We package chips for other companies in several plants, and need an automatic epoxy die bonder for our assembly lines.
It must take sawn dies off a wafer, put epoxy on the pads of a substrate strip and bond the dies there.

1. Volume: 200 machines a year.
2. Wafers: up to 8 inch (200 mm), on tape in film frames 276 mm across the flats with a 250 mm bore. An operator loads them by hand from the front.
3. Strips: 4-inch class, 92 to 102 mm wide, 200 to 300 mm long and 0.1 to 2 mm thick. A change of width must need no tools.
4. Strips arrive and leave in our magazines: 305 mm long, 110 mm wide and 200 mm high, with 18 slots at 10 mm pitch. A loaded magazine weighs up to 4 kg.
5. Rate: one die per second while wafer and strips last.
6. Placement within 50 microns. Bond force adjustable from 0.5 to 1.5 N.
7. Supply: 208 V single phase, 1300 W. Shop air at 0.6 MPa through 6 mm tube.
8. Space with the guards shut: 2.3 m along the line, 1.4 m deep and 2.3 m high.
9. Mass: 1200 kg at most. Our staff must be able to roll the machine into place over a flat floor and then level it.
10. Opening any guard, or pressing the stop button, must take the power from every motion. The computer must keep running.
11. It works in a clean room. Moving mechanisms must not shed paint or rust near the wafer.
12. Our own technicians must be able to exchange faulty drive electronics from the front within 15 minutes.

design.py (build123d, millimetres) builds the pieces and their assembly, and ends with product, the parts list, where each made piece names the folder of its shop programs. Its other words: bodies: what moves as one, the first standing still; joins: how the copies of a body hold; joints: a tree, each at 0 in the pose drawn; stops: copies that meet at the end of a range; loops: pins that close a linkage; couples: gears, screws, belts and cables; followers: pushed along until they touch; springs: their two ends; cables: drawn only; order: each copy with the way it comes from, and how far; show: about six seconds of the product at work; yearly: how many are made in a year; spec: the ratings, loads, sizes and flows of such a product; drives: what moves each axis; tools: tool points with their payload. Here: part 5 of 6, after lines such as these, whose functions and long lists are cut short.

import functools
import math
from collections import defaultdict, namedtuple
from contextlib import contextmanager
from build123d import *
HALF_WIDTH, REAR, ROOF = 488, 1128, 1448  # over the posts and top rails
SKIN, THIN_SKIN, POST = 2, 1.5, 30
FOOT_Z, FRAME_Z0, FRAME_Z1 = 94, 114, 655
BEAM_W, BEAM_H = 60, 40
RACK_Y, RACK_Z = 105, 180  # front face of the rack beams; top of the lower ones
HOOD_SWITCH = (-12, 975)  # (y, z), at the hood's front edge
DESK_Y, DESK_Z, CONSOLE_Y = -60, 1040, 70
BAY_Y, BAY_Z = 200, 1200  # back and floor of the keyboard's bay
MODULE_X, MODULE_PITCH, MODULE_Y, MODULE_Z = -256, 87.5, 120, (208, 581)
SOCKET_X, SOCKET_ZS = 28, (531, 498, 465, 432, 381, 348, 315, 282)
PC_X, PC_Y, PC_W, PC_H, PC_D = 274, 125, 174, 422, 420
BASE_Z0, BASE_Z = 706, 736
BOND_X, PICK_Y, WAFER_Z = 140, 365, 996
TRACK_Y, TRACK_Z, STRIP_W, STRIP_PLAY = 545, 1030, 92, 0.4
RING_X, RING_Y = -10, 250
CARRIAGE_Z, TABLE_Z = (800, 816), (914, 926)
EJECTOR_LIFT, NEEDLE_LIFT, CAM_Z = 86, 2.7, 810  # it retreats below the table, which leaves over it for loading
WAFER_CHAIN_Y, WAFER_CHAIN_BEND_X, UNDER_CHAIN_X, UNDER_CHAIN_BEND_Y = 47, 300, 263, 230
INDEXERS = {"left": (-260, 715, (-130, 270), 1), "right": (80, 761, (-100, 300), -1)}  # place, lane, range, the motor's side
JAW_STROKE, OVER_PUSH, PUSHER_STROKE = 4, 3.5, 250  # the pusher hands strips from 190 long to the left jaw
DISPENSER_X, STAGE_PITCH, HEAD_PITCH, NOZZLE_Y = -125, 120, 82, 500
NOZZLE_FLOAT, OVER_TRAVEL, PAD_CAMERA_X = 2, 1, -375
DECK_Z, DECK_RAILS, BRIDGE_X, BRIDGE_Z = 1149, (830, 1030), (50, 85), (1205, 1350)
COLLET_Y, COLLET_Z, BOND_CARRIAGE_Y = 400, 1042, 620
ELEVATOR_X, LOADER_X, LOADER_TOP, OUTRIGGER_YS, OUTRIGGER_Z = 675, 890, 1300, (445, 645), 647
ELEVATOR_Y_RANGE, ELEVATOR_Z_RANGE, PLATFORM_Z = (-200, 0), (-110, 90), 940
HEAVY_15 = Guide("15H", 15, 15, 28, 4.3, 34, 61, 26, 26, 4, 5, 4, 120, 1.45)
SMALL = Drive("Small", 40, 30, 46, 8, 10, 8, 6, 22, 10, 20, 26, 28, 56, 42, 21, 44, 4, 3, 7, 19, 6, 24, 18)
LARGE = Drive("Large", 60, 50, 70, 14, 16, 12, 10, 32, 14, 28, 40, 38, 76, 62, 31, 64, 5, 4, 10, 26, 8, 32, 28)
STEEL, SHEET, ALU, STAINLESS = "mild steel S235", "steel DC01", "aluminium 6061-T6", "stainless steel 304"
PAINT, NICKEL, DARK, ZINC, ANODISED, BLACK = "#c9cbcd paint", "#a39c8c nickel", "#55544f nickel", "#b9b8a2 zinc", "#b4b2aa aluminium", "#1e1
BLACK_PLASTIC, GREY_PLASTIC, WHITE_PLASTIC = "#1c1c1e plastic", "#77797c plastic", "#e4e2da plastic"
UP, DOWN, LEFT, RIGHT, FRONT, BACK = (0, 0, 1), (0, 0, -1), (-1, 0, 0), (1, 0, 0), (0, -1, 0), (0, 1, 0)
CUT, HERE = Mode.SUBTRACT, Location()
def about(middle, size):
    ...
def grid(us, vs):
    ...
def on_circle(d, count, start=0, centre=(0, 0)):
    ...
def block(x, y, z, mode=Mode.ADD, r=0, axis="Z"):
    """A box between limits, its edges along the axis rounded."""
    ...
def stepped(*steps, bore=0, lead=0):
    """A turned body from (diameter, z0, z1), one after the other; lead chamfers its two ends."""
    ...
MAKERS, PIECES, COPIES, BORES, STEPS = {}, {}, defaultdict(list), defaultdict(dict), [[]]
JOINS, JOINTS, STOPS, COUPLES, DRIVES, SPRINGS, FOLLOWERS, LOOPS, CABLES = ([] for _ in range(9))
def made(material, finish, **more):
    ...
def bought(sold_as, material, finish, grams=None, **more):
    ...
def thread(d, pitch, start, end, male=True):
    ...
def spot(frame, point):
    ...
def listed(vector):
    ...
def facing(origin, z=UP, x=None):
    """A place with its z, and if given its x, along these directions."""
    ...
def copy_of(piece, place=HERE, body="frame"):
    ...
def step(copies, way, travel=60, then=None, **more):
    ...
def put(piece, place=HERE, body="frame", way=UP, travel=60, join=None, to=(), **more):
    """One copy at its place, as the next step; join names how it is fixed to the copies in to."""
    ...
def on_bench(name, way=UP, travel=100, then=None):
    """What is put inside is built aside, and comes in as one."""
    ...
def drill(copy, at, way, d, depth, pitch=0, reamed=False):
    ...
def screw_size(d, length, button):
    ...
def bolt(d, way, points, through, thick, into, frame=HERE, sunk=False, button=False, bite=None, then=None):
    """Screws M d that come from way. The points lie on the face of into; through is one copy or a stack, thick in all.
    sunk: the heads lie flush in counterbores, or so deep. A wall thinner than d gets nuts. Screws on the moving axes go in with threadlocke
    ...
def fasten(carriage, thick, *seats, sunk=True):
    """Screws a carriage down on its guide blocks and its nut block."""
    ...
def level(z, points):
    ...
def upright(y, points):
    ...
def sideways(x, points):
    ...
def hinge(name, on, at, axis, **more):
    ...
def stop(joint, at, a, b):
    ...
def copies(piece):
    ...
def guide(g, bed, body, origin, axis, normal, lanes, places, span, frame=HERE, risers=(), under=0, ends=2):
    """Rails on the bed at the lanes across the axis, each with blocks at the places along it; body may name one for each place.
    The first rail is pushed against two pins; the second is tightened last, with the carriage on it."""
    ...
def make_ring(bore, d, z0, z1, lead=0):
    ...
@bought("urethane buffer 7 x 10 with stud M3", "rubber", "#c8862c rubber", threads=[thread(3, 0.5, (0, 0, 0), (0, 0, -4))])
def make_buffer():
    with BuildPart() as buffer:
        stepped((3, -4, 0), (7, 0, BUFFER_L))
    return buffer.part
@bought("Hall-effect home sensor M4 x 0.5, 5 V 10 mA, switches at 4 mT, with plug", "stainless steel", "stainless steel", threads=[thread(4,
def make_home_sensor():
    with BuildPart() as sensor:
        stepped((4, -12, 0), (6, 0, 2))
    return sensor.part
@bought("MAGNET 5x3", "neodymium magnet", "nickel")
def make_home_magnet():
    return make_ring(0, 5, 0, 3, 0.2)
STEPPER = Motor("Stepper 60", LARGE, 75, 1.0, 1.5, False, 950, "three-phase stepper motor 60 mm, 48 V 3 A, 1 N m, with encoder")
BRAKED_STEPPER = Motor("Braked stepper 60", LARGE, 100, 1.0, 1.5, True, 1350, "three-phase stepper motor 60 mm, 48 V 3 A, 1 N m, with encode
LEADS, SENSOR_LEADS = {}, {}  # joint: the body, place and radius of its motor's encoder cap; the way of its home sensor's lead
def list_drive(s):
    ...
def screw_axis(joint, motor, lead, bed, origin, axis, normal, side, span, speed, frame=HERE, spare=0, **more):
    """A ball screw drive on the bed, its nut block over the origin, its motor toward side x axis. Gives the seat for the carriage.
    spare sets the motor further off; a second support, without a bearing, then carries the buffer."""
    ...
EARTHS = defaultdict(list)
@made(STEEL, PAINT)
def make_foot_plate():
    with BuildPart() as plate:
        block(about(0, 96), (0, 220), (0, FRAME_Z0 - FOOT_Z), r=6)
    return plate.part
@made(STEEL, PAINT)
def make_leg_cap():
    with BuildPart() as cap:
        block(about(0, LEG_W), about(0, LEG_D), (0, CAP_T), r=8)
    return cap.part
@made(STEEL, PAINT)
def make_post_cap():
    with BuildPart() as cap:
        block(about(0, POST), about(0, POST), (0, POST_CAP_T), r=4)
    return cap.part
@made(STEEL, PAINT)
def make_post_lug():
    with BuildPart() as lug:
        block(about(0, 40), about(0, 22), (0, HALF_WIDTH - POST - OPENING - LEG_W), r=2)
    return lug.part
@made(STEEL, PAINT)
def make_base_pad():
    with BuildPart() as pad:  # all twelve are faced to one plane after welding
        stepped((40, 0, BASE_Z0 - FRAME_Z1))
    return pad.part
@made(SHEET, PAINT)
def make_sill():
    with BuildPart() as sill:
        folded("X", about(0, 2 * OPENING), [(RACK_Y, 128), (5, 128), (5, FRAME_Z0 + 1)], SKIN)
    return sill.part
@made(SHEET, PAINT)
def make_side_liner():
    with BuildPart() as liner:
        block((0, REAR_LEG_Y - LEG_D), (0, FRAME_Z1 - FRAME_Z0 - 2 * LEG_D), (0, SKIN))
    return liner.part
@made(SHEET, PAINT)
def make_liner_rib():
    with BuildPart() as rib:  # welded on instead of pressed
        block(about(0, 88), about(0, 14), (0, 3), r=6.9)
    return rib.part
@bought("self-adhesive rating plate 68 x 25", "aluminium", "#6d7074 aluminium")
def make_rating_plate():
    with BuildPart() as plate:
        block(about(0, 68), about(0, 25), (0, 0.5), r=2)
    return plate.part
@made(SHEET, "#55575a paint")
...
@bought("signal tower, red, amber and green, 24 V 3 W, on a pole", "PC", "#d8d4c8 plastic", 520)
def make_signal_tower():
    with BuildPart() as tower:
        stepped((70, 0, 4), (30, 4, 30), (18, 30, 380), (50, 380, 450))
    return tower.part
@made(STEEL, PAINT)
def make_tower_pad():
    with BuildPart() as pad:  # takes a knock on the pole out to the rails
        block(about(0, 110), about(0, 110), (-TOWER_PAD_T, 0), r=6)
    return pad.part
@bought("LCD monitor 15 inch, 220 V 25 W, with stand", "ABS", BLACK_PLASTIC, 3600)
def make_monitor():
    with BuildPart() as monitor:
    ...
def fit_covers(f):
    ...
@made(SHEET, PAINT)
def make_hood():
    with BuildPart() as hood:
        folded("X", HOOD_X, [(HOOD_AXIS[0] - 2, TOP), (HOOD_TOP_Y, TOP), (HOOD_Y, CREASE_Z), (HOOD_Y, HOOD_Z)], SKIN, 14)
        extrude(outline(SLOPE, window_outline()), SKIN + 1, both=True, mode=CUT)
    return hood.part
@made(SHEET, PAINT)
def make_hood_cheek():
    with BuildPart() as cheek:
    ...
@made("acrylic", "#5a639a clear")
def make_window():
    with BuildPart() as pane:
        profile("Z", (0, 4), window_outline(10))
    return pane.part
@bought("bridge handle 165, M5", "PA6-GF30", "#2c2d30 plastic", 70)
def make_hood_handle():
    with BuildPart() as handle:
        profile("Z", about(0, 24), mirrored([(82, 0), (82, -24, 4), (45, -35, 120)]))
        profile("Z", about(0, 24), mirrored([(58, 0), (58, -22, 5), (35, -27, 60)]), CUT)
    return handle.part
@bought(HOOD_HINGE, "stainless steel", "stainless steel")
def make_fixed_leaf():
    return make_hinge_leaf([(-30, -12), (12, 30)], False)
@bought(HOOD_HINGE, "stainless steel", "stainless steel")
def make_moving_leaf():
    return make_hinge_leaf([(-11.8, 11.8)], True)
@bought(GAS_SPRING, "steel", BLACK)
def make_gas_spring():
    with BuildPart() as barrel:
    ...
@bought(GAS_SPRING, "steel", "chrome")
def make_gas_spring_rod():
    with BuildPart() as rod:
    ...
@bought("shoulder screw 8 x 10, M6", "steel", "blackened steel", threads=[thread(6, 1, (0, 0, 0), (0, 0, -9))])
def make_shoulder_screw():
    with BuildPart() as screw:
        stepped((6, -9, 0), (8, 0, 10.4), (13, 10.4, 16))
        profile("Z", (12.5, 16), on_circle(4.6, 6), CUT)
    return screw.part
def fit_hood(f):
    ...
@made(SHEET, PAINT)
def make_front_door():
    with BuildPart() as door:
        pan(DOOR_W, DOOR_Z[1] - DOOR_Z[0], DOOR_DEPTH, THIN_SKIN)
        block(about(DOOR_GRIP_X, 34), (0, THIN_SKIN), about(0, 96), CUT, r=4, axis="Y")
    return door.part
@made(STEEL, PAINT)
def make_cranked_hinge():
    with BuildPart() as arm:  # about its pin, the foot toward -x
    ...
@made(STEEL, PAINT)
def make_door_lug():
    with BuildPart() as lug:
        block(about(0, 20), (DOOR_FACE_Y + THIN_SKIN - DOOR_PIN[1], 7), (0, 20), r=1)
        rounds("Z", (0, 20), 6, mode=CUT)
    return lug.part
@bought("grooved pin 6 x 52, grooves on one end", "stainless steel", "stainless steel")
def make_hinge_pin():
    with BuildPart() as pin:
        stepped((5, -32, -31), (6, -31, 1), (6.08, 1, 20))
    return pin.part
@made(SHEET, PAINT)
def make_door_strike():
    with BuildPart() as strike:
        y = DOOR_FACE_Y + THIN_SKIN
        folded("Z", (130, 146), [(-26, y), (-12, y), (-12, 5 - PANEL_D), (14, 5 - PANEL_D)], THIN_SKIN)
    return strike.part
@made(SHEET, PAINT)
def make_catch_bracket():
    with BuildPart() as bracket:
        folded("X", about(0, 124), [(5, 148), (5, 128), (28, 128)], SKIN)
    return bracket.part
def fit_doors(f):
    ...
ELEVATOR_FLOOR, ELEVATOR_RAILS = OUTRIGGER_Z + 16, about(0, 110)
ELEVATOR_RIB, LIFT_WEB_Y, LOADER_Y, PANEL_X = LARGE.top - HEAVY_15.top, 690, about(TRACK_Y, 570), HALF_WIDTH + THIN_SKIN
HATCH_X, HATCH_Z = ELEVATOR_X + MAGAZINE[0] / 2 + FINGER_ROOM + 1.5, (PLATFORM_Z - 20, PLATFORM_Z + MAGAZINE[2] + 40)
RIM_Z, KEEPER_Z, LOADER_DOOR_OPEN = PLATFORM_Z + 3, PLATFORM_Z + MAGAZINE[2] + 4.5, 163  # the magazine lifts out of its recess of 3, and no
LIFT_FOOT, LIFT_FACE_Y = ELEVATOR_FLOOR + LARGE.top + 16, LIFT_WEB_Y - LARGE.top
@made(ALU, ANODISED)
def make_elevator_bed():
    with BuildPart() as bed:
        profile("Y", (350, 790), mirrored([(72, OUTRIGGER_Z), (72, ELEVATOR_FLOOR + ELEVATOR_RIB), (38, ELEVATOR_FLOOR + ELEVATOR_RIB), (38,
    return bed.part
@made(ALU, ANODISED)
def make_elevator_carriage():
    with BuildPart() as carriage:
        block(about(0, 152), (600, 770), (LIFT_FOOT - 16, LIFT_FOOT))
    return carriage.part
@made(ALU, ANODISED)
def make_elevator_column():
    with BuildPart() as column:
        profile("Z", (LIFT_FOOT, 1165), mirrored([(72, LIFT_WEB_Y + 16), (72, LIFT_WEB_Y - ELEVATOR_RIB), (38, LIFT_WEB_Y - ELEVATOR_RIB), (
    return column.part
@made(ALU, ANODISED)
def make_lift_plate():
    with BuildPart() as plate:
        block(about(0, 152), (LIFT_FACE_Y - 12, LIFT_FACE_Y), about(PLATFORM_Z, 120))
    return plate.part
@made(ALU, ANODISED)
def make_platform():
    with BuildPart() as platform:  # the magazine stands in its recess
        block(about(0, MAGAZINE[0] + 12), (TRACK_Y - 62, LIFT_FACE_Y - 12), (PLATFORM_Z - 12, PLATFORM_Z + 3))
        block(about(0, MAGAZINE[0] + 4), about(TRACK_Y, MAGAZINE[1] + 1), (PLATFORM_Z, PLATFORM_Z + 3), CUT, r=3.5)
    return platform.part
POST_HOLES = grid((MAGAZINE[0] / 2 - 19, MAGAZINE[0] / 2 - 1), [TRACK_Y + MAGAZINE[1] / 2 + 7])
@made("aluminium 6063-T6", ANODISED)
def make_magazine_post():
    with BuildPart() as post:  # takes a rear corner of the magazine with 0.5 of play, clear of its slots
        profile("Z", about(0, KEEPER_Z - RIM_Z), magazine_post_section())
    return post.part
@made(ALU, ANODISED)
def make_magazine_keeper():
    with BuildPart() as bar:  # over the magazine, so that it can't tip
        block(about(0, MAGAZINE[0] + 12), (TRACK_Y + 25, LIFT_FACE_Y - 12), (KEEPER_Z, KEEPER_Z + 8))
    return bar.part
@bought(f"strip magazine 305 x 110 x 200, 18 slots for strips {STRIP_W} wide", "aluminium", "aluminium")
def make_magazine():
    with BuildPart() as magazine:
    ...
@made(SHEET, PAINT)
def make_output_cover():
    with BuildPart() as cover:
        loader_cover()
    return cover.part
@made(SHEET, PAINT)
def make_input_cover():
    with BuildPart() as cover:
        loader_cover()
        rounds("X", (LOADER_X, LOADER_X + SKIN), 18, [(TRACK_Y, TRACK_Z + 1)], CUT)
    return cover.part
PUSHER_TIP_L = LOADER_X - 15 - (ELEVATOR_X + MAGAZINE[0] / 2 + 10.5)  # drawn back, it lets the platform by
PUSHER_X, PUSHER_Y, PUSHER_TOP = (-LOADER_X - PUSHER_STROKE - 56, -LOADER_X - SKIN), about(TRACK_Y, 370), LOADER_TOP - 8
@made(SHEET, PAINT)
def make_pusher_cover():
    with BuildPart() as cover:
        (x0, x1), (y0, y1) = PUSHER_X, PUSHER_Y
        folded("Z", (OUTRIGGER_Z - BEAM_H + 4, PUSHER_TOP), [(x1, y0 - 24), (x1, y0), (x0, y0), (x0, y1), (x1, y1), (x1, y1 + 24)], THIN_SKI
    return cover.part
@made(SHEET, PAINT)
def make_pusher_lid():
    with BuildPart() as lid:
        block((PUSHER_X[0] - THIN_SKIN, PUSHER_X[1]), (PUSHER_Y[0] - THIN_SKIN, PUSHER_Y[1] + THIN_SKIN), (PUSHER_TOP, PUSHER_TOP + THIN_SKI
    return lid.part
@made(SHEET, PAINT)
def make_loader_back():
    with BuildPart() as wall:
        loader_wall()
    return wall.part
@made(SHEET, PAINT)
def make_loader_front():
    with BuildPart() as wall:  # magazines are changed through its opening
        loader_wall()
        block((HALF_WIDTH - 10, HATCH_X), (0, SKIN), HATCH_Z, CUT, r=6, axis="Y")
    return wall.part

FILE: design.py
@made(SHEET, PAINT)
def make_loader_door():
    with BuildPart() as door:
        block((PANEL_X + 2.5, HATCH_X - 2), (0, SKIN), (HATCH_Z[0] + 2, HATCH_Z[1] - 2), r=4, axis="Y")
    return door.part


@made(STEEL, PAINT)
def make_pusher_boss():
    return make_ring(0, 30, 0, 14)


@made("acetal (POM)", WHITE_PLASTIC)
def make_pusher_tip():
    return make_ring(0, 8, -PUSHER_TIP_L, 0, 1)


def fit_loader_door(name, side, wall, panel):
    """Its switch is in the safety relay's chain: with the door open, no axis has power."""
    door_name, middle, face = name + " loader door", sum(HATCH_Z) / 2, LOADER_Y[0]
    pin, switch_z = Vector(side * (HATCH_X - 1), face - 5, middle), HATCH_Z[1] - 40
    switch = box_unit("Door switch", facing((side * PANEL_X, face + SKIN + 20, switch_z), (side, 0, 0), UP), panel, 3)
    with on_bench(door_name, FRONT):
        door = put("Loader door", Pos(0, face + SKIN / 2) * Rot(0, 0, 90 - 90 * side) * Pos(0, -SKIN / 2), door_name)
        handle = put("Hood handle", Pos(side * (PANEL_X + 45), face, middle - 20) * Rot(0, 90, 0), door_name, FRONT)
        bolt(5, BACK, upright(face, grid([side * (PANEL_X + 45)], about(middle - 20, 140))), door, SKIN, handle)
        magnet = box_unit("Switch magnet", facing((side * (PANEL_X + 12), face + SKIN, switch_z), BACK, UP), door, 3)
        leaves = []
        for z in about(middle, 160):
            at = facing((pin.X, pin.Y, z), FRONT, (0, 0, -side))
            leaves.append((copy_of("Fixed leaf", at), copy_of("Moving leaf", at * Rot(0, 0, 180), door_name)))
            step(leaves[-1], FRONT)
            bolt(4, FRONT, upright(face, grid([pin.X - side * 17], about(z, 36))), leaves[-1][1], 3, door)
            swinging = COPIES[screw_size(4, 8, False)][-1]
    for fixed, _ in leaves:
        bolt(4, FRONT, upright(face, grid([pin.X + side * 17], about(fixed.place.position.Z, 36))), fixed, 3, wall)
    hinge(door_name, "frame", pin, (0, 0, side), range=[0, LOADER_DOOR_OPEN], holds_by="hand")
    stop(door_name, 0, magnet, switch)
    stop(door_name, LOADER_DOOR_OPEN, swinging, COPIES[swinging.piece][-1])


def fit_elevators(f):
    for name, side, outriggers, panel, side_rail in zip(("input", "output"), (-1, 1), f["outriggers"], f["side panels"], f["side rails"]):
        at, out, travel, lift = Pos(side * ELEVATOR_X, 0), (side, 0, 0), name + " elevator y", name + " elevator z"
        bed = put("Elevator bed", at)
        for arm, y in zip(outriggers, OUTRIGGER_YS):
            bolt(6, UP, level(OUTRIGGER_Z, grid(about(0, 44), [y])), bed, 16, arm, at, sunk=True)
        seats = guide(HEAVY_15, bed, travel, (0, 0, ELEVATOR_FLOOR + ELEVATOR_RIB), BACK, UP, ELEVATOR_RAILS, (625, 745), ELEVATOR_Y_RANGE, at)
        seats.append(screw_axis(travel, STEPPER, 5, bed, (0, 660, ELEVATOR_FLOOR), BACK, UP, -1, ELEVATOR_Y_RANGE, 50, at))
        with on_bench(name + " column"):
            carriage, column = put("Elevator carriage", at, travel), put("Elevator column", at, travel)
            bolt(8, DOWN, level(LIFT_FOOT, grid(ELEVATOR_RAILS, (LIFT_WEB_Y - 20, LIFT_WEB_Y + 4))), carriage, 16, column, at, sunk=True)
        fasten(carriage, 16, *seats)
        seats = guide(HEAVY_15, column, lift, (0, LIFT_WEB_Y - ELEVATOR_RIB, 0), UP, FRONT, ELEVATOR_RAILS, about(PLATFORM_Z, 80), ELEVATOR_Z_RANGE, at, ends=7)
        seats.append(screw_axis(lift, BRAKED_STEPPER, 5, column, (0, LIFT_WEB_Y, PLATFORM_Z + 25), UP, FRONT, 1, ELEVATOR_Z_RANGE, 50, at))
        with on_bench(name + " platform", FRONT):
            plate, platform = put("Lift plate", at, lift), put("Platform", at, lift, FRONT)
            bolt(5, BACK, upright(LIFT_FACE_Y - 12, grid((-55, 0, 55), [PLATFORM_Z - 5])), plate, 12, platform, at, sunk=True)
            posts = [put("Magazine post", at * Pos(0, 0, (RIM_Z + KEEPER_Z) / 2) * Rot(0, turn, 0), lift) for turn in (0, 180)]
            keeper = put("Magazine keeper", at, lift)
            for post, sign in zip(posts, (1, -1)):
                points = [(sign * x, y) for x, y in POST_HOLES]
                bolt(4, DOWN, level(RIM_Z, points), platform, 15, post, at, sunk=True)
                bolt(4, UP, level(KEEPER_Z, points), keeper, 8, post, at, sunk=True)
        fasten(plate, 12, *seats)
        put("Magazine", at * Pos(0, TRACK_Y, PLATFORM_Z), lift, UP, 3.5, "rests", [platform], then=(0, -200, 0))
        turn = Pos(0, TRACK_Y) * Rot(0, 0, 90 - 90 * side) * Pos(0, -TRACK_Y)
        with on_bench(name + " cover", out, 400):
            cover = put(name.capitalize() + " cover", turn)
            front, _ = (weld(wall, Pos(0, y + SKIN / 2) * Rot(0, 0, 90 - 90 * side) * Pos(0, -SKIN / 2), way, cover) for wall, y, way in (("Loader front", LOADER_Y[0], FRONT), ("Loader back", LOADER_Y[1] - SKIN, BACK)))
            if side < 0:
                nose = Vector(-LOADER_X, TRACK_Y, TRACK_Z + 1)
                boss = weld("Pusher boss", facing(nose + Vector(14, 0, 0), out), RIGHT, cover)
                air_cylinder("Pusher cylinder", "pusher", PUSHER_STROKE, 15, nose, out, boss, 200)
                tip = put("Pusher tip", facing(nose + Vector(15, 0, 0), out), "pusher", RIGHT, 20)
                drill(tip, tip.place.position, RIGHT, 4, 9.5, 0.7)
        for arm, y in zip(outriggers, OUTRIGGER_YS):
            bolt(5, DOWN, level(OUTRIGGER_Z - BEAM_H, grid([side * (LOADER_X - 25)], about(y, 30))), cover, SKIN, arm, button=True)
        bolt(5, out, sideways(side * HALF_WIDTH, grid((440, 620, 800), [LOADER_TOP + POST / 2])), [cover, panel], SKIN + THIN_SKIN, side_rail, button=True)
        fit_loader_door(name, side, front, panel)
        if side < 0:
            with on_bench("pusher cover", out, 260):
                guard = put("Pusher cover")
                weld("Pusher lid", HERE, UP, guard)
            bolt(4, out, sideways(PUSHER_X[1], grid((PUSHER_Y[0] - 15, PUSHER_Y[1] + 15), (700, 1200))), guard, THIN_SKIN, cover, button=True)


# ---------------------------------------------------------------- Cables and hoses

# Supply: 208 V 6 A comes through gland, isolator, filter and a 10 A breaker to the transformer; a second breaker passes its 220 V to both supplies and the computer, which feeds the monitor.
#   48 V 21 A (42 A peak), through two contactors in series with the inrush limiter (4.8 A) between them, a 12 A fuse each and the black harnesses: four driver modules.
#   Each driver board makes 12 V for its gates, 5 V for its amplifiers and 24 V 1 A for its brakes (0.3 A each) from this 48 V, so the brakes close when it goes.
#   24 V 10 A: the safety relay and the control module, and by the fused terminal block the interface boards, valves, lamps, sensors and both dispense controllers (0.85 A each).
#   5 V from the motion card, through the flat cables: encoders, read head, home sensors and lamp bars; these keep count with a guard open.
#   The stop button and the switches of hood, loader doors, front doors and rear panel open the safety relay, which drops both contactors; it resets only if both mirror contacts have shut.
#   Earth goes from the mains lead to the frame, and from there by a lead each to the transformer, the supplies, the computer, the upper frame and the lower rear panel; straps take it on to hood, doors and rear panel.
# Each motor has one grey hybrid cable, 12 poles in every plug on its way: U, V, W and earth (20 A); brake + and -; 5 V, 0 V, A, B, Z; home. Its home sensor's lead joins it at the motor.
#   Each bridge has a shunt, whose reading goes to the motion card, and a trip that is set to its motor's peak current.
#   Module 1: track width, the manifold's flow sensor and reed switches (signal poles only), input elevator y and z (brake), both indexers by interface boards 1 and 4.
#   Module 2: x of both dispensers by interface board 1; their y and z (brake) by board 2 and the chains.
#   Module 3: bond y, read head (signal poles only), z, collet with its head board and index sensor, and x by interface board 4; the ring lights on a brake output by board 3; output elevator y and z (brake).
#   Module 4: the expander's lifters with the ring's home sensor, wafer y, x, turn and the needle's cam.
#   Module 5, the control board: lamps and touch switches of the dispensers' head boards; the safety relay's state; four commands to each interface board: valves (1, 2), the dispense controllers' triggers (3), tower (4).
# Cameras and gauges go straight to the computer, whose own supply runs its fans.
# Air: 0.5 MPa from the regulator to the dispense controllers and the manifold; its valves work jaws and pusher and cool the linear motor, its vacuum goes to both anvils, collet and ejector.
GREY_LEAD, BLACK_LEAD, EARTH_LEAD, AIR_HOSE = "#8d8e8a rubber", "black rubber", "#8fae2c rubber", "#2f6f94 plastic"
BUNDLE_Y, UNDER_Z, RISER_Y, BOARD_Y, STRAND = 62, 672, 1084, 1046, 5.5
SPINES = (((-256, 326), (-260, 417), (-271, 556), (-275, 620), (-277, 650)), ((-166, 326), (-171, 416), (-174, 547), (-168, 620), (-166, 650)), ((-64, 307), (-66, 415), (-82, 561), (-86, 620), (-88, 650)),
          ((17, 307), (22, 397), (23, 529), (24, 620), (24, 650)), ((57, 326), (59, 465), (77, 528), (103, 620), (112, 650)))  # (x, z) of each module's bundle
FEEDS = ({4: (0, 4), 5: (3, 5)}, {0: (0, 0), 1: (0, 1), 2: (1, 0), 3: (1, 1), 4: (1, 3), 5: (1, 4)}, {**{n: (3, n) for n in range(5)}, 5: (2, 0)}, {},
         {**{n: (n, None) for n in range(4)}, 4: (1, 2), 5: (1, 5)})  # each module's leads: the interface board and its plug, or its command plug
LANES, STRANDS = (-185, -160, -70, 20, 45), on_circle(12.8, 7) + [(0, 0)]


def cable(d, finish, *way):
    """A lead through corners (x, y, z), each bent at four diameters or at its own radius (0: a tie holds it there); a body's name puts what follows on that body."""
    body, stops = "frame", []
    for item in way:
        if isinstance(item, str):
            body = item
        else:
            stops.append((body, Vector(*tuple(item)[:3]), (*item, 4 * d)[3]))
    legs = [b[1] - a[1] for a, b in zip(stops, stops[1:])]
    through = [(*stops[0][:2], legs[0])]
    for k, ((body, corner, r), a, b) in enumerate(zip(stops[1:], legs, legs[1:])):
        room = min(a.length * (0.9 if k == 0 else 0.49), b.length * (0.9 if k == len(legs) - 2 else 0.49))
        short = min(max(r * math.tan(math.radians(a.get_angle(b)) / 2), d), room)
        through += [(body, corner - a.normalized() * short, a), (body, corner + b.normalized() * short, b)] if r else [(body, corner, a)]
    through.append((*stops[-1][:2], legs[-1]))
    CABLES.append({"d": d, "finish": finish, "through": [[body, [round(v, 1) for v in at], listed(onward.normalized())] for body, at, onward in through]})


def cap(joint, way):
    """The plug on a motor's encoder cap, and the point in front of it."""
    body, place, radius = LEADS[joint]
    return body, place.position + Vector(way) * (radius + 22), place.position + Vector(way) * radius


def spine_x(k, z):
    (x0, z0), (x1, z1) = next(pair for pair in zip(SPINES[k], SPINES[k][1:]) if z <= pair[1][1])
    return x0 + (x1 - x0) * (z - z0) / (z1 - z0)


def on_interface(k, point, y=BOARD_Y):
    """A place over an interface board, whose length stands upright."""
    return INTERFACE_XS[k] + point[1], y, 900 + point[0]


def from_board(k, slot):
    """Out of an interface board's upper plug of a pair, and up to the height of the cable ways."""
    x, y, z = on_interface(k, (PASSES[slot][0] + PASS_PITCH / 2, PASSES[slot][1] + 8 * (slot // 2 - 1)))
    return (x, y, z), (x, y + 30, z), (x, y + 30, WINDOW_Z)


TRAY_TIES, HEAD_TIES = (-45, 85, 185, 195), (1296, 1283)


@bought("cable tie 2.5 x 100", "PA6", WHITE_PLASTIC)
def make_cable_tie():
    with BuildPart() as tie:
        stepped((21, -1.25, 1.25), bore=18)
        block((10, 14.5), about(0, 4.5), about(0, 4))
    return tie.part

def wire_module(k, middle):
    """Inside a module: each socket to its bridge's terminal and signal plug, the supply, and the motion card's flat cables from plug to plug."""
    on_board = lambda u, v, high=4: (middle + TRAY_X + THIN_SKIN + SPACER_L + BOARD_T + high, BOARD_AT[0] + u, BOARD_AT[1] + v)
    behind = lambda x, z, deep=32: [(middle + x, MODULE_Y + 8, z), (middle + x, MODULE_Y + deep, z)]
    onto = lambda u, v, high=36: [on_board(u, v, high), on_board(u, v)]
    if not PLUGGED[k]:
        for point, plug in (*zip(grid([-15], D_SUB_ZS), FIELD_PLUGS), (CHAIN_TERMINAL, CHAIN_PLUG_AT), (D_SUB, CONTROL_CARD_AT)):
            cable(4, BLACK_LEAD, *behind(*point), *onto(*plug))
        cable(5, BLACK_LEAD, (140, 700, 233), (140, 700, 260), (140, 600, 195), (middle, 400, 195), (middle, 160, 195), (middle, 160, 240), *onto(*CONTROL_SUPPLY_AT))
        return
    bridges = grid((1, -1), BRIDGE_US)
    for z, (side, u) in zip(SOCKET_ZS, bridges):
        for d, (along, across_board) in ((4, TERMINAL_AT), (2.5, SIGNAL_AT)):
            cable(d, BLACK_LEAD, *behind(SOCKET_X, z), *onto(u + side * along, side * across_board))
    cable(5, BLACK_LEAD, *behind(-15, 240, 40), *onto(SUPPLY_U, 0, 30))
    cable(2, EARTH_LEAD, (middle + EARTH_SCREW[0], FACE_Y[1] + 16, EARTH_SCREW[1]), (middle + SOCKET_X, MODULE_Y + 26, EARTH_SCREW[1]), (middle + SOCKET_X, MODULE_Y + 26, SOCKET_ZS[-1]), (middle + SOCKET_X, MODULE_Y + 8, SOCKET_ZS[-1]))
    for side, plug, lamps in zip((1, -1), FLAT_PLUGS, LAMP_ZS[::-1]):
        cable(2, GREY_LEAD, *behind(*plug, 20), *(on_board(u + side * CARD_AT[0], side * CARD_AT[1], 10) for u in BRIDGE_US))
        cable(2, GREY_LEAD, *behind(-36, lamps, 18), *behind(*plug, 18)[::-1])


def run_rack_cables():
    def to_elevator(name, side, k):
        y, out = TRACK_Y + 7 * k - 3.5, (-side, 0, 0)
        tail = [(side * 555, 760, 700), name + " elevator y", (side * 555, 760, 1240), *cap(name + " elevator z", out)] if k else [(side * 555, 320, 690), *cap(name + " elevator y", out)]
        return [(side * 250, y - 80, UNDER_Z + 6), (side * 380, y, UNDER_Z + 6), (side * 450, y, 692), (side * 555, y, 692), *tail]

    def to_wall(x):
        return [(-330, 80, UNDER_Z), (x, 30, UNDER_Z), (x, 36, 760), (x, 44, 785), (x, 44, 808)]

    def up_right(x):
        return [(x, 68, UNDER_Z), (x, 68, 770)]

    def up_left(y):
        return [(-62, y, UNDER_Z), (-62, y, 750)]

    def through_under_chain(u):
        x, bend = UNDER_CHAIN_X + u, UNDER_CHAIN_BEND_Y + 24
        return [(x - 12, 68, UNDER_Z), (x - 12, 68, BASE_Z + 7, 12), (x, 100, BASE_Z + 7), (x, bend, BASE_Z + 7, 24), (x, bend, BASE_Z + 55, 24), "wafer y", (x, 75, BASE_Z + 55, 12), (x, 75, 812, 8)]

    def along_tray(y, side):
        return [(200, y, 812), (-70, y, 814, 12), (-70, WAFER_CHAIN_Y + 3 * side, 814, 12), (TRAY_TIES[0], WAFER_CHAIN_Y + 3 * side, 814, 0), (-30, WAFER_CHAIN_Y, 814)]

    direct = {(0, 0): to_wall(-429), (0, 1): to_wall(-407), (0, 2): to_elevator("input", -1, 0), (0, 3): to_elevator("input", -1, 1),
              (2, 6): to_elevator("output", 1, 0), (2, 7): to_elevator("output", 1, 1),
              (3, 0): [*through_under_chain(-6), *along_tray(72, 1)],
              (3, 1): [*up_right(230), (290, 45, 775), (295, 30, 747), (260, 30, 747)],
              (3, 2): [*through_under_chain(6), (342, 75, 812), (342, 380, 812), (432, 380, 847), *cap("wafer x", FRONT)[1:]],
              (3, 3): [*through_under_chain(0), *along_tray(79, -1)],
              (3, 4): [*up_left(52), (-50, 30, 747), (-27, 30, 747)]}
    for k, plugged in enumerate(PLUGGED):
        middle = MODULE_X + MODULE_PITCH * k
        mouths = [(middle + SOCKET_X, MODULE_Y - 28, SOCKET_ZS[n]) for n in plugged] or [(middle - 15, MODULE_Y - 16, z) for z in D_SUB_ZS]
        for n, ((x, y, z), (u, v)) in enumerate(zip(mouths, STRANDS)):
            joins = min(z + 60, 595)
            rise = [(spine_x(k, h) + u, BUNDLE_Y + v, h) for h in (joins, *(h for _, h in SPINES[k][:-1] if h > joins + 15))]
            top, (board, plug) = (SPINES[k][-1][0] + u, BUNDLE_Y + v, UNDER_Z - v), FEEDS[k].get(n, (0, 0))
            slot, _, row = on_interface(board, COMMANDS_AT if plug is None else (PASSES[plug][0] - PASS_PITCH / 2, PASSES[plug][1]))
            rear = [(top[0], 190, top[2]), (LANES[k] + u, 330, top[2]), (LANES[k] + u, RISER_Y + v, top[2]), (LANES[k] + u, RISER_Y + v, 795), (slot, RISER_Y, row - 15), (slot, BOARD_Y - 3, row)]
            tail = direct.get((k, n), rear)
            if tail is not rear and tail[0][1] > RACK_Y:
                tail = [rear[0], *tail]
            cable(STRAND, GREY_LEAD, (x, y, z), (x, BUNDLE_Y + 2, z), *rise, top, *tail)
        wire_module(k, middle)
        for n, (x, z) in enumerate(FLAT_PLUGS if plugged else [D_SUB]):  # to the computer's cards, behind the bundle
            x, up = middle + x, SPINES[k][-1][0] + 6 * n
            cable(STRAND, GREY_LEAD if plugged else "#d8cfae rubber", (x, MODULE_Y - 9, z + 18), (x, MODULE_Y - 9 - 15 * n, z + 50), (x - 3, MODULE_Y - 16 - 9 * n, 575), (up, BUNDLE_Y + 18, 612), (up, BUNDLE_Y + 18, FRAME_Z1 + 4, 10),
                  (up, 200, FRAME_Z1 + 4), (min(up + 40, 150), 440, FRAME_Z1 - 20), (170, 570, 600), (262, 580, 452 + 12 * k + 6 * n), (262, 505, 452 + 12 * k + 6 * n))
        for _, z in SPINES[k][1:-1]:
            put("Cable tie", facing((spine_x(k, z), BUNDLE_Y, z), (spine_x(k, z + 1) - spine_x(k, z), 0, 1), BACK) * Rot(0, 0, -100), in_place="tied")
        if plugged:
            x = middle + 34
            cable(11, BLACK_LEAD, (middle - 15, MODULE_Y - 16, 240), (middle - 15, 75, 232), (middle - 2, 70, 196), (x, 75, 200), (x, 105, 219), (x, 170, 219), (x, 260, 195), (x, 560, 195), (237 + 12 * k, 610, 225), (237 + 12 * k, 672, 225))


def through_bond_chain(k):
    """One of six leads and hoses: forward over the bond carriage, round into the chain, and out at the arm."""
    x, bend, low, outer = BOND_CHAIN[0] + 12 - 4.8 * k, BOND_CHAIN[1] + 40, BRIDGE_Z[0] + 9, 170 + 5 * k
    return ["bond x", (outer, 1040, low + 4), (outer, 790 - 5 * k, low), (x, 790 - 5 * k, low), (x, bend, low, 40), (x, bend, low + 80, 40), "bond y", (x, ARM_Y[1] - 34, low + 80, 6)]


def run_motor_cables():
    for joint, way in SENSOR_LEADS.items():
        cable(2.5, BLACK_LEAD, LEADS[joint][0], *way)
    cable(STRAND, BLACK_LEAD, (-429, 44, 872), (-429, 44, 915), (-429, 100, 925), (-425, 110, 1003), (-377, 250, 1003), *cap("track width", RIGHT))
    cable(STRAND, GREY_LEAD, (-407, 44, 872), (-407, 44, 915), (-385, 110, 925), (-300, 300, 935), (-270, 355, 935), (-270, 355, 913))
    cable(STRAND, GREY_LEAD, (196, 30, 747), (170, 30, 747), *cap("wafer y", RIGHT))
    cable(STRAND, GREY_LEAD, (37, 30, 747), (62, 30, 747), (62, 330, 745), "ejector", (84, 365, 770), (88, 365, 785), (92, 365, CAM_Z - 13))
    cable(4, GREY_LEAD, (-62, 52, 750), (-45, 54, 747), (-20, 54, 747))  # the cam motor's signal cores have a connector of their own
    cable(4, GREY_LEAD, (44, 54, 747), (56, 54, 747), (56, 330, 745), "ejector", (80, 365, 770), (84, 365, 785), (88, 365, CAM_Z - 13))
    contact = Pos(RING_X, RING_Y) * Rot(0, 0, CONTACT_ANGLE) * Pos(CONTACT_R, 0)
    under_post = spot(contact, (0, -13, TABLE_Z[0] - 14))
    ends = ([(137, 88, 880, 6), (130, 88, 880)], [(137, 122, 900, 8), (-105, 122, 900), (*under_post, 6), spot(contact, (0, -13, CONTACT_Z - 12))])
    for y, finish, end in zip(about(WAFER_CHAIN_Y, 12), (GREY_LEAD, BLACK_LEAD), ends):
        bend = WAFER_CHAIN_BEND_X + 40
        cable(STRAND if finish is GREY_LEAD else 4, finish, "wafer y", (34, WAFER_CHAIN_Y, 814), (50, WAFER_CHAIN_Y, 814), (70, y, 813), *((x, y, 813, 0) for x in TRAY_TIES[1:]), (bend, y, 813, 40), (bend, y, 893, 40), "wafer x", (137, y, 893, 6), *end)
    cable(2.5, BLACK_LEAD, "wafer x", (-100, 122, 900), (-130, 122, 902), spot(contact, (50, 5, 905)), spot(contact, (50, 5, CONTACT_Z + 3)), spot(contact, (7, 5, CONTACT_Z + 3)))
    above = [spot(contact, (0, 19, z)) for z in (OCTAGON_Z[0], OCTAGON_Z[1] + 6)]
    for side, angles in ((-1, (215,)), (1, range(245, 330, 16))):
        round_ring = [(*on_circle(2 * CONTACT_R, 1, angle, (RING_X, RING_Y))[0], OCTAGON_Z[1] + 3) for angle in angles]
        cable(2.5, BLACK_LEAD, "wafer turn", *above, *round_ring, (RING_X + side * 155, RING_Y - 76, 980), (RING_X + side * 162, RING_Y - 68, 991), (RING_X + side * 162, RING_Y - 17, 991))
    for x in TRAY_TIES:
        put("Cable tie", facing((x, WAFER_CHAIN_Y, 814), RIGHT, UP), "wafer y", in_place="tied")
    cable(STRAND, GREY_LEAD, *from_board(0, 4), (-275, 1010, WINDOW_Z), (-230, 800, 1009), (-215, 761, 1009), (-184, 761, 1009))
    cable(STRAND, GREY_LEAD, *from_board(3, 5), (280, 1010, WINDOW_Z), (280, 800, 1000), (435, 800, 1000), (435, 715, 1009), (174, 715, 1009))
    for k, name in enumerate(("left dispenser", "right dispenser")):
        side, x, head_x = 2 * k - 1, about(DISPENSER_X, STAGE_PITCH)[k], about(DISPENSER_X, HEAD_PITCH)[k]
        cable(STRAND, GREY_LEAD, *from_board(0, k), (-440 - 10 * k, 1060, 1000), (-460, (895, 945)[k], 1005), *cap(name + " x", DOWN))

        def through_chain(slot, y):
            bend, leaves = DISPENSER_X + side * 245, DISPENSER_X + side * 3.5
            return [*from_board(1, slot)[:2], (DISPENSER_X + side * 20, y, 1000), (DISPENSER_X + side * 20, y, 1055), (bend, y, 1055, 50), (bend, y, 1155, 50), name + " x", (leaves, y, 1155, 5)]

        def along_slide(u):
            return [(DISPENSER_X + side * 3.5, 1050, 1185), (x - side * 30 + u, 980, 1190), name + " y", (head_x + u, 760, 1215), (head_x + u, 675, 1260)]

        def over_head(u):
            return [(head_x + u, 642, 1305), (head_x + u, 642, 1424, 39), (head_x + u, 564, 1424, 39), name + " z", (head_x + u, 564, 1320), (head_x + u * 2 / 3, 561, HEAD_TIES[0] + 4), (head_x + u * 2 / 3, 561, HEAD_TIES[1], 0), (head_x + u * 2 / 3, 561, 1238)]

        cable(STRAND, GREY_LEAD, *through_chain(3 * k, 1083), (DISPENSER_X + side * 3.5, 1085, 1123, 5), cap(name + " y", (-side, 0, 0))[2])
        cable(STRAND, GREY_LEAD, *through_chain(3 * k + 1, 1069), *along_slide(side * 14), (head_x + side * 41, 660, 1385), *cap(name + " z", (side, 0, 0)))
        cable(STRAND, GREY_LEAD, *through_chain(3 * k + 2, 1079), *along_slide(6), *over_head(6), (head_x + 6, 556, 1215), (head_x + 6, 559, 1195))
        cable(2.5, BLACK_LEAD, name + " z", (head_x - 12, 559, 1186), (head_x - 23, 555, 1160), name + " touch", (head_x - 23, 525, 1100), (head_x - 23, 480, 1066), (head_x - 17, 476, 1066))
        cable(2, "#c0481e rubber", name + " z", (head_x - 12, 559, 1196), (head_x + 21, 560, 1170), (head_x + 21, 565, 1093, 4), (head_x + 6, 565, 1093))  # touch switch
        for z in HEAD_TIES:
            put("Cable tie", facing((head_x, 561, z), UP, FRONT), name + " z", in_place="tied")
        cable(4, BLACK_LEAD, (DISPENSER_X + side * 125, 1045, 1500), (DISPENSER_X + side * 125, 1070, 1500), (DISPENSER_X + side * 5, 1070, 1490), (DISPENSER_X + side * 5, 1070, 1400),
              name + " y", (head_x - 6, 700, 1280), *over_head(-6), name + " touch", (head_x, NOZZLE_Y, 1205), (head_x, NOZZLE_Y, SEAT_Z[1] + 86))
    cable(STRAND, GREY_LEAD, *from_board(3, 4), (330, 1076, 1182), (330, 930, 1182), (299, 930, 1170))
    trailing = lambda k: [*from_board(3, k), (190 + 7 * k, 1076, 1225), *through_bond_chain(k)]
    down_the_arm = lambda z: [(114, 655, 1294, 10), (114, 655, z), (114, 450, z)]
    cable(STRAND, BLACK_LEAD, *trailing(0), (118, 650, 1294, 10), (113, 650, 1330), (113, 650, 1392, 8), (95, 650, 1392, 5), (95, 650, MOTOR_Z + 25))
    cable(4, BLACK_LEAD, *trailing(1), (120, 640, 1294, 10), (113, 640, 1325), (113, 640, 1352, 5), (113, 702, 1352, 5), (94, 702, 1350, 5), (94, 670, 1342), (94, 637, 1342))
    cable(4, GREY_LEAD, *trailing(2), *down_the_arm(1244), (BOND_X, 435, 1246), (BOND_X, 409, 1246, 5), (BOND_X, 409, HEAD_TOP[0]))
    beside_head = lambda y: [(178, y + 25, 1243), (178, y, 1150), "bond z"]
    cable(4, GREY_LEAD, *trailing(3), *down_the_arm(1243), *beside_head(400), (178, 400, 1106), (BOND_X + 10, 400, 1106))
    cable(3, GREY_LEAD, "bond z", (BOND_X + 10, 396, 1100), (168, 392, 1100), (166, 376, 1104), (BOND_X + 14, 379, 1118))
    cable(2, BLACK_LEAD, "bond z", (BOND_X + 15, COLLET_Y - 1, 1078), (162, COLLET_Y - 3, 1080), (162, 377, 1090), (BOND_X + 14, 379, 1102))  # index sensor


def run_services():
    to_computer = lambda z: [(250, 600, UNDER_Z + 6), (250, 600, z), (250, 505, z)]
    out_left = lambda y: [(-300, y, 870), (-465, y, 870), (-465, y, UNDER_Z - 10)]
    overhead = lambda k: [(425 + 4 * k, 250, 1150), (425 + 4 * k, 890, 1150), (425 + 4 * k, 890, UNDER_Z)]  # the console's leads keep above the wafer table's sweep
    from_console = lambda k, z: [*overhead(k), (330, 870, UNDER_Z - 10), (300, 860, 590), (280, 600, z), (280, 505, z)]
    down_left = lambda y: [(-452, y, 1100), (-452, y, UNDER_Z), (-330, y, UNDER_Z - 5), (-300, y, 590)]
    for k, y in enumerate((PICK_Y, TRACK_Y)):
        x = 243 + 7 * k
        cable(5, BLACK_LEAD, (BOND_X + 14.5, y, 1385), (x - 40, y, 1385), (x, y + 40, 1376), (x, 900, 1376), (x, 1085, 1290), (x - 50, 1090, 1000), (55, 1090, 790), (55, 1090, UNDER_Z + 6), (150, 900, UNDER_Z + 6), *to_computer(470 + 12 * k))
    cable(5, BLACK_LEAD, (PAD_CAMERA_X - 14.5, TRACK_Y, 1385), (-432, TRACK_Y, 1385), (-432, 660, 1360), (-452, 700, 1280), (-452, 850, 1200), *down_left(850), (262, 620, 540), (262, 505, 540))
    cable(5, BLACK_LEAD, (BOND_X - 134, UPLOOK_Y, UPLOOK_Z), (-20, UPLOOK_Y, UPLOOK_Z), (-90, 455, 1024), (-231, 443, 1034), (-231, 443, 950), *out_left(575), (-300, 600, UNDER_Z - 10), *to_computer(494))
    cable(3, BLACK_LEAD, (284, -15, DESK_Z + 4), (310, -5, 1052), (355, 20, 1085), (394, 40, 1078), (394, 55, 1056), (394, 120, 1056), *from_console(0, 506))  # mouse
    cable(6, BLACK_LEAD, (318, 324, TOP + 100), (318, 450, TOP + 60), (318, 450, 1400), (429, 480, 1380), (429, 520, 1150), *from_console(1, 518)[1:])  # monitor
    cable(3, BLACK_LEAD, (400, CONSOLE_Y + 115, BAY_Z + 8), (400, BAY_Y - 9, BAY_Z + 30, 5), (400, BAY_Y + 30, BAY_Z + 30), *from_console(2, 530))  # keyboard
    outputs = [[on_interface(k, VALVES_AT, y) for y in (BOARD_Y - 3, 1066)] for k in range(4)]
    cable(5, GREY_LEAD, *outputs[3], (400, 1076, 1000), (*TOWER_AT, 1380), (*TOWER_AT, TOP + 4))
    cable(4, GREY_LEAD, *outputs[2], (100, 1080, 975), (150, 1085, 1000), (150, 1085, 1400), (DISPENSER_X, 1063, 1410), (DISPENSER_X, 1063, 1490), (-160, 1060, 1490), (-160, 1035, 1490))
    cable(4, GREY_LEAD, (DISPENSER_X - 20, 980, 1490), (DISPENSER_X + 20, 980, 1490))
    for side in (-1, 1):  # the dispense controllers' own 24 V
        x = DISPENSER_X + side * 4
        cable(3, BLACK_LEAD, (-305 + 4 * side, 1074, 760), (-305 + 4 * side, 1074, 790), (-432 + 4 * side, 1105, 830), (-432 + 4 * side, 1105, 1240), (-420, 1085, 1260), (-420, 1085, 1405), (x, 1076, 1415), (x, 1076, 1470), (x + side * 60, 1070, 1470), (x + side * 60, 1035, 1470))
    for k, x in enumerate(INTERFACE_XS[:2]):  # valves
        cable(5, GREY_LEAD, *outputs[k], (x - 6, 1066, WINDOW_Z), (x - 6, 1010, WINDOW_Z), (-282 - 6 * k, 830, 950), (-282 - 6 * k, 400, 950), (-282 - 6 * k, 390, 913))
    for k, y in enumerate((PICK_Y, TRACK_Y)):  # ring lights
        cable(3, BLACK_LEAD, *from_board(2, 0), (160, 1090, 1010), (262, 1090, 1290), (262 + 4 * k, 900, 1376), (262 + 4 * k, y, 1376), (262 + 4 * k, y, 1258), (BOND_X + 20, y, 1258))
    cable(3, BLACK_LEAD, *from_board(2, 0), (155, 1090, 1010), (155, 1090, 1250), (-410, 1080, 1345), (-432, 660, 1350), (-412, TRACK_Y - 30, 1350), (-412, TRACK_Y - 26, 1258), (PAD_CAMERA_X - 18, TRACK_Y - 8, 1258))
    for k, x in enumerate(GAUGE_XS):
        cable(3, GREY_LEAD, (x, CONSOLE_Y + 26, GAUGE_Z), (x, 150, GAUGE_Z), *from_console(3 + k, 538 + 5 * k))
    for x in PRESSURE_SWITCH_XS:
        cable(3, GREY_LEAD, (x, 318, 890), (x, 330, 890), (x + 12, 340, 890))
        cable(4, AIR_HOSE, (x, 318, 860), (x, 330, 860), (x + 12, 340, 860))
    to_relay = lambda x: [(x, 960, 1100), (x, 960, UNDER_Z), (255, 900, UNDER_Z - 60), (255, 860, 400), (255, 860, 296)]
    cable(5, BLACK_LEAD, (STOP_AT[0], BAY_Y + 40, STOP_AT[1]), (STOP_AT[0], BAY_Y + 70, STOP_AT[1]), (432, 300, 1290), *to_relay(432))
    cable(5, BLACK_LEAD, (-481, HOOD_SWITCH[0] + 18, HOOD_SWITCH[1]), (-470, 40, 968), (-450, 100, 968), (-450, 870, 968), *down_left(870)[1:], (245, 870, 400), (245, 870, 296))
    for side in (-1, 1):  # loader doors
        x, y = side * (PANEL_X + 8), LOADER_Y[0] + SKIN + 20
        cable(4, BLACK_LEAD, (x, y, HATCH_Z[1] - 58), (x, y, 720), (x + side * 8, TRACK_Y - 30, 698), (x + side * 8, TRACK_Y, 698, 6), (side * 440, TRACK_Y, 698), (side * 380, TRACK_Y + 20, UNDER_Z - 8), (side * 330, 580, 590), (380, 640, 590) if side > 0 else (0, 700, 500), (255, 880, 400), (255, 880, 296))
    middle = MODULE_X + 4 * MODULE_PITCH
    cable(3, GREY_LEAD, (middle + CHAIN_TERMINAL[0], MODULE_Y - 12, CHAIN_TERMINAL[1]), (middle, 85, 590), (middle + 30, 85, FRAME_Z1 + 5), (185, 200, FRAME_Z1 + 5), (180, 590, 590), (250, 890, 400), (250, 890, 296))  # the safety relay's state
    cable(8.5, BLACK_LEAD, (INLET_X, 1500, 5), (INLET_X, 1230, 5), (INLET_X, 1220, INLET_Z), (INLET_X, 1050, INLET_Z), (INLET_X, 1040, 400), (INLET_X, REAR - 38, 400))
    cable(8.5, BLACK_LEAD, (INLET_X + 10, REAR - 30, 400), (380, 1010, 430), (380, 1000, UNDER_Z), (445, 1010, UNDER_Z), (445, 1076, 770), (395, 1076, 770))
    cable(8.5, BLACK_LEAD, (395, 1054, 770), (430, 1040, 770), (430, 990, UNDER_Z), (320, 950, UNDER_Z), (320, 855, 400), (320, 855, 253))
    for way in ([(320, 825, 253), (320, 825, 380), (-180, 830, 380), (-180, 830, 353)], [(-140, 775, 345), (320, 775, 345), (320, 775, 253)],
                [(310, 735, 253), (310, 735, 330), (-40, 760, 330), (-40, 760, 247)], [(320, 735, 253), (320, 735, 315), (120, 720, 315), (120, 720, 233)],
                [(330, 725, 253), (330, 725, 340), (250, 620, 440), (250, 505, 440)], [(-40, 675, 247), (-40, 675, 310), (-300, 665, 310), (-300, 665, 268)], [(-280, 665, 268), (-280, 665, 292), (-212, 665, 292), (-212, 665, 233)],
                [(-188, 665, 233), (-188, 665, 280), (60, 690, 300), (240, 745, 300), (240, 745, 268)], [(255, 822, 293), (255, 822, 330), (-100, 695, 330), (-290, 690, 330), (-290, 690, 268)],
                [(262, 735, 268), (262, 735, 295), (262, 690, 295), (262, 690, 243)],
                [(160, 850, 233), (160, 850, 275), (243, 850, 275)], [(255, 830, 293), (255, 830, 320), (255, 785, 320), (255, 785, 268)],
                [(140, 870, 233), (140, 950, 400), (-100, 1000, UNDER_Z), (-100, 1088, UNDER_Z), (-100, 1088, 790), (-320, 1084, 790), (-320, 1080, 760)]):
        cable(6, BLACK_LEAD, *way)
    for k, x in enumerate(INTERFACE_XS):  # 24 V
        cable(4, BLACK_LEAD, (-335 - 5 * k, 1072, 760), (-335 - 5 * k, 1072, 778 + 5 * k), (x + BOARD_SUPPLY_AT[1], 1072, 778 + 5 * k), *(on_interface(k, BOARD_SUPPLY_AT, y) for y in (1066, BOARD_Y - 3)))
    for z in FAN_ZS:
        cable(2.5, BLACK_LEAD, (PC_X + FAN_X - 36, PC_Y + 24, z + 26), (PC_X + FAN_X - 36, PC_Y + 50, z + 26), (240, PC_Y + 82, z + 26))
    for k, x in enumerate(GAUGE_XS):
        cable(4, AIR_HOSE, (x, CONSOLE_Y + 26, GAUGE_Z - 8), (x, 140, GAUGE_Z - 8), *overhead(5 + k)[:2], (445 + 4 * k, 890, UNDER_Z - 10), (-465, 890, UNDER_Z - 10), *out_left(556 + 6 * k)[::-1], (-270 + 8 * k, 430, 870), (-270 + 8 * k, 400, 870))
    cable(6, AIR_HOSE, (-INLET_X, 1500, 3), (-INLET_X, 1230, 3), (-INLET_X, 1220, INLET_Z), (-INLET_X, 1000, INLET_Z), (-INLET_X, 1000, UNDER_Z), (-400, 900, UNDER_Z), *out_left(510)[::-1][:2], (-345, 510, 870), (-345, 391, 870))
    cable(6, AIR_HOSE, (-324, 370, 885), (-293, 370, 885))
    cable(6, AIR_HOSE, (-345, 370, 925), (-345, 400, 945), (-345, 500, 900), (-468, 530, 900), (-468, 1076, 900), (-440, 1076, 1400), (DISPENSER_X, 1077, 1410), (DISPENSER_X, 1077, 1480))
    for x in about(DISPENSER_X + 85, 250):
        cable(4, AIR_HOSE, (DISPENSER_X, 1077, 1480), (DISPENSER_X, 1085, 1500, 8), (x, 1085, 1475, 12), (x, 1045, 1475))
    for u, finish in ((0, BLACK_LEAD), (7, GREY_LEAD)):  # air and signal down the front column to the ejector's valve
        cable(6, finish, (-230 - u, 340, 890), (-215 - u, 120, 940), (-185 - u, -12, 945), (-141 + u, -12, 925), (-139 + u, -12, 765 + u), (-110, -12, 748 + u), (-80, -12, 748 + u), (-76, 8, 748 + u), (-65, 8, 748 + u))
    cable(6, AIR_HOSE, (-50, 0, 750), (-40, -9, 750), (93, -9, 745), (94, 0, 722), (104, 0, 722))
    cable(6, AIR_HOSE, (140, 0, 722), (158, 0, 722), (158, -28, 718), (158, -28, 694), (152, 300, 694), (152, 356, 698))
    cable(4, AIR_HOSE, (-54, 16, 752), (-54, 61, 756), (-54, 61, 698), (-54, 170, 680), (150, 300, 668), (152, 330, 583), (152, 356, 583))
    for k, x in enumerate(ANVIL_XS):
        cable(4, AIR_HOSE, (x - 40, 504, 1021), (x - 40, 461 + 5 * k, 1021), (-240 - 7 * k, 461 + 5 * k, 1021), (-240 - 7 * k, 443, 1024, 5), (-240 - 7 * k, 443, 960), (-240 - 7 * k, 385, 945), (-240 - 7 * k, 385, 913))
    to_rear = lambda u: [(-260 - u, 390, 913), (-260 - u, 400, 950), (-260 - u, 800, 950), (-260 - u, 800, 1020 - u)]
    for u, (name, (x, *_)) in zip((0, 6), INDEXERS.items()):
        cable(4, AIR_HOSE, *to_rear(u), *[(x, 800, 1020 - u)] * bool(u), (x, 795, 1062), name + " indexer", (x, 725, 1060), (x, 712, 1046, 6), (x, 703, 1046))
        cable(4, AIR_HOSE, name + " indexer", (x, 677, 1046), (x, 668, 1046, 6), (x, 655, 1056, 6), (x, JAW_SEAT_Y + 19, 1056))
    to_bond_head = lambda k: [*to_rear(6 * k - 12), (200 + k, 800, 1032 - 6 * k), (200 + k, 900, 1008), (215 + 5 * k, 1010, WINDOW_Z), (215 + 5 * k, 1085, WINDOW_Z), (200 + 5 * k, 1085, 1225), *through_bond_chain(k)]
    cable(4, AIR_HOSE, *to_bond_head(4), (114, 650, 1294, 8), (114, 650, 1242), (115, 455, 1242), (184, 445, 1242), (184, 400, 1150), "bond z", (180, 400, 1125), (BOND_X + 4.5, 400, 1125))  # the collet's vacuum
    cable(4, AIR_HOSE, *to_bond_head(5), (116, 658, 1300, 6), (113, 660, 1330), (113, 675, 1392, 8), (95, 675, 1392, 5), (95, 675, MOTOR_Z + 25))  # cools the coil
    for k, x in enumerate((-LOADER_X - 9, -LOADER_X - PUSHER_STROKE - 37)):
        cable(4, AIR_HOSE, (-280, 400, 860 + 8 * k), (-280, 480 + 6 * k, 860), (-465, 480 + 6 * k, 860), (-465, TRACK_Y, 700 - 18 * k), (-540, TRACK_Y, 700 - 18 * k), (-545, TRACK_Y + 6 * k, 590),
              (x, TRACK_Y + 6 * k, 590), (x, TRACK_Y, TRACK_Z - 7.5))
    cable(4, AIR_HOSE, (-248, 400, 850), (-248, 440, 870), *out_left(586), (-300, 586, UNDER_Z - 14), (215, 68, UNDER_Z - 10), (215, 68, 745), (200, 200, 745), "ejector", (BOND_X + 10, 290, 750),
          (BOND_X, 310, PORT_Z), (BOND_X, PICK_Y - 24, PORT_Z))  # the ejector's vacuum
    for x in about(0, 66):  # door contacts
        cable(2.5, BLACK_LEAD, (x / 4, 0, 140), (x / 4, 3, 153), (x / 20, 38, 153), (x / 20, 38, 108), (200 + x / 10, 670, 108), (375, 700 + x / 10, 150), (375, 790, 320), (255, 850 + x / 10, 320), (255, 850 + x / 10, 293))
    for x in CATCH_XS:
        cable(2.5, BLACK_LEAD, (x + 14, REAR + 10, 1275), (x + 35, REAR + 10, 1250), (x + 45, 1092, 1245), (440, 1092, 1245), *to_relay(444))
    for (body, a, above_a), (other, b, above_b) in (ends for ends in EARTHS.values() if len(ends) == 2):
        cable(3, EARTH_LEAD, body, a, above_a, other, above_b, b)
    (_, tab, above), = EARTHS["mains"]
    cable(4, EARTH_LEAD, (INLET_X, 1060, INLET_Z), (380, 1000, 230), above, tab)
    cable(4, EARTH_LEAD, tab, above, (340, 935, 200), (-140, 935, 200), (-170, 900, 200), (-170, 865, 200))
    (_, tab, above), = EARTHS["supplies"]
    for end in ([(340, 640, 205), (100, 640, 205), (100, 680, 205)], [(340, 630, 212), (0, 630, 212), (0, 660, 212)], [(300, 600, 260), (290, 560, 470), (290, 505, 470)]):
        cable(3, EARTH_LEAD, tab, above + Vector(0, 0, 14), *end)
    cable(3, EARTH_LEAD, (-187, 140, 822), (-150, 100, 770), (-100, 60, 745), (-66, 60, 745), (-66, 60, UNDER_Z - 10), (-66, 200, UNDER_Z - 10), (380, 590, 630), (380, 640, 260), above, tab)  # the base and its shelf
    cable(3, BLACK_LEAD, (429, 8, 748), (429, 30, 742), (410, 30, 712), (396, 5, 700), (392, -6, 688), (410, -6, 674), (445, -4, 681), (458, 15, 700))  # wrist strap earth


def fit_cables(f):
    run_rack_cables()
    run_motor_cables()
    run_services()


# ---------------------------------------------------------------- The whole machine

list_drive(SMALL)
list_drive(LARGE)
FRAME = fit_frame()
for fit in (fit_power, fit_bases, fit_wafer_table, fit_rear_base, fit_rear_wiring, fit_front_fittings, fit_track, fit_indexers, fit_dispensers, fit_bond_stage,
            fit_upper_frame, fit_rack, fit_computer, fit_doors, fit_covers, fit_elevators, fit_hood, fit_cables):
    fit(FRAME)

def threads_of(piece):
    taps = [thread(b.d, b.pitch, b.at, listed(Vector(b.at) + Vector(b.way) * b.depth), False) for b in BORES[piece].values() if b.pitch and "bought" in PIECES[piece]]
    return PIECES[piece].get("threads", []) + taps


if __name__ == "__main__":
    assembly = Compound(children=[
        *copies("Buffer"),  # Buffer
        *copies("Home sensor"),  # Home sensor
        *copies("Home magnet"),  # Home magnet
        *copies("Foot plate"),  # Foot plate
        *copies("Leg cap"),  # Leg cap
        *copies("Post cap"),  # Post cap
        *copies("Post lug"),  # Post lug
        *copies("Base pad"),  # Base pad
        *copies("Sill"),  # Sill
        *copies("Side liner"),  # Side liner
        *copies("Liner rib"),  # Liner rib
        *copies("Rating plate"),  # Rating plate
        *copies("Rack floor"),  # Rack floor
        *copies("Switch bracket"),  # Switch bracket
        *copies("Levelling foot"),  # Levelling foot
        *copies("Caster"),  # Caster
        *copies("Left base"),  # Left base
        *copies("Right base"),  # Right base
        *copies("Rear base"),  # Rear base
        *copies("Long splice"),  # Long splice
        *copies("Cross splice"),  # Cross splice
        *copies("Left wall"),  # Left wall
        *copies("Low pedestal"),  # Low pedestal
        *copies("High pedestal"),  # High pedestal
        *copies("Front column"),  # Front column
        *copies("Right column"),  # Right column
        *copies("Spring pad"),  # Spring pad
        *copies("Earth tab"),  # Earth tab
        *copies("Ejector post"),  # Ejector post
        *copies("Ejector body"),  # Ejector body
        *copies("Ejector cap"),  # Ejector cap
        *copies("Cap nut"),  # Cap nut
        *copies("Needle bush"),  # Needle bush
        *copies("Needle rod"),  # Needle rod
        *copies("Needle"),  # Needle
        *copies("Needle spring"),  # Needle spring
        *copies("Ejector cam"),  # Ejector cam
        *copies("Cam motor"),  # Cam motor
        *copies("Cam motor rotor"),  # Cam motor rotor
        *copies("Rail riser"),  # Rail riser
        *copies("Wafer carriage"),  # Wafer carriage
        *copies("Table bar"),  # Table bar
        *copies("Wafer table"),  # Wafer table
        *copies("Nut spacer"),  # Nut spacer
        *copies("Table bearing"),  # Table bearing
        *copies("Table bearing ring"),  # Table bearing ring
        *copies("Wafer hub"),  # Wafer hub
        *copies("Expander plate"),  # Expander plate
        *copies("Expander ring"),  # Expander ring
        *copies("Frame rail"),  # Frame rail
        *copies("Expander post"),  # Expander post
        *copies("Post bush"),  # Post bush
        *copies("Ring lifter"),  # Ring lifter
        *copies("Ring lifter rod"),  # Ring lifter rod
        *copies("Contact post"),  # Contact post
        *copies("Spring contacts"),  # Spring contacts
        *copies("Contact pad"),  # Contact pad
        *copies("Ring latch"),  # Ring latch
        *copies("Frame guide"),  # Frame guide
        *copies("Motor nut"),  # Motor nut
        *copies("Motor washer"),  # Motor washer
        *copies("Turn motor stator"),  # Turn motor stator
        *copies("Turn motor"),  # Turn motor
        *copies("Turn motor rotor"),  # Turn motor rotor
        *copies("Turn pinion"),  # Turn pinion
        *copies("Turn belt"),  # Turn belt
        *copies("Pinch guard"),  # Pinch guard
        *copies("Wafer chain block"),  # Wafer chain block
        *copies("Wafer chain"),  # Wafer chain
        *copies("Under chain"),  # Under chain
        *copies("Wafer scale"),  # Wafer scale
        *copies("Indexer beam"),  # Indexer beam
        *copies("Track bed"),  # Track bed
        *copies("Front rail"),  # Front rail
        *copies("Exit rail"),  # Exit rail
        *copies("Top lip"),  # Top lip
        *copies("Rear track rail"),  # Rear track rail
        *copies("Fence"),  # Fence
        *copies("Fence post"),  # Fence post
        *copies("Support plate"),  # Support plate
        *copies("Anvil"),  # Anvil
        *copies("Air fitting"),  # Air fitting
        *copies("Mirror housing"),  # Mirror housing
        *copies("Mirror prism"),  # Mirror prism
        *copies("Uplook camera"),  # Uplook camera
        *copies("Indexer carriage"),  # Indexer carriage
        *copies("Jaw slide"),  # Jaw slide
        *copies("Jaw slide table"),  # Jaw slide table
        *copies("Upper jaw"),  # Upper jaw
        *copies("Kicker jaw"),  # Kicker jaw
        *copies("Kicker shoe"),  # Kicker shoe
        *copies("Dispenser bed"),  # Dispenser bed
        *copies("Chain shelf"),  # Chain shelf
        *copies("Dispenser carriage"),  # Dispenser carriage
        *copies("Chain bracket"),  # Chain bracket
        *copies("Stage chain"),  # Stage chain
        *copies("Dispenser slide"),  # Dispenser slide
        *copies("Dispenser column"),  # Dispenser column
        *copies("Dispenser plate"),  # Dispenser plate
        *copies("Syringe holder"),  # Syringe holder
        *copies("Touch switch"),  # Touch switch
        *copies("Syringe"),  # Syringe
        *copies("Nozzle lamp"),  # Nozzle lamp
        *copies("Head board"),  # Head board
        *copies("Board spacer"),  # Board spacer
        *copies("Cable clip"),  # Cable clip
        *copies("Head chain"),  # Head chain
        *copies("Bond deck"),  # Bond deck
        *copies("Bond carriage"),  # Bond carriage
        *copies("Bridge"),  # Bridge
        *copies("Magnet shelf"),  # Magnet shelf
        *copies("Magnet channel"),  # Magnet channel
        *copies("Motor coil"),  # Motor coil
        *copies("Damper block"),  # Damper block
        *copies("Damper"),  # Damper
        *copies("Bond chain"),  # Bond chain
        *copies("Chain lug"),  # Chain lug
        *copies("Bond scale"),  # Bond scale
        *copies("Read head"),  # Read head
        *copies("Bond arm"),  # Bond arm
        *copies("Head frame"),  # Head frame
        *copies("Head slide"),  # Head slide
        *copies("Voice coil magnet"),  # Voice coil magnet
        *copies("Voice coil"),  # Voice coil
        *copies("Collet motor"),  # Collet motor
        *copies("Collet motor rotor"),  # Collet motor rotor
        *copies("Collet holder"),  # Collet holder
        *copies("Collet sensor"),  # Collet sensor
        *copies("Collet"),  # Collet
        *copies("Head cover"),  # Head cover
        *copies("Optics arm"),  # Optics arm
        *copies("Lens holder"),  # Lens holder
        *copies("Short lens holder"),  # Short lens holder
        *copies("Camera post"),  # Camera post
        *copies("Lens"),  # Lens
        *copies("Camera"),  # Camera
        *copies("Power plate"),  # Power plate
        *copies("Valve shelf"),  # Valve shelf
        *copies("Loader shelf"),  # Loader shelf
        *copies("Loader guide"),  # Loader guide
        *copies("Sensor flag"),  # Sensor flag
        *copies("Inline connector"),  # Inline connector
        *copies("Interface panel"),  # Interface panel
        *copies("Interface board"),  # Interface board
        *copies("Wiring duct"),  # Wiring duct
        *copies("Driver panel"),  # Driver panel
        *copies("Control panel"),  # Control panel
        *copies("Module tray"),  # Module tray
        *copies("Module handle"),  # Module handle
        *copies("Driver board"),  # Driver board
        *copies("Control board"),  # Control board
        *copies("Lamp bar"),  # Lamp bar
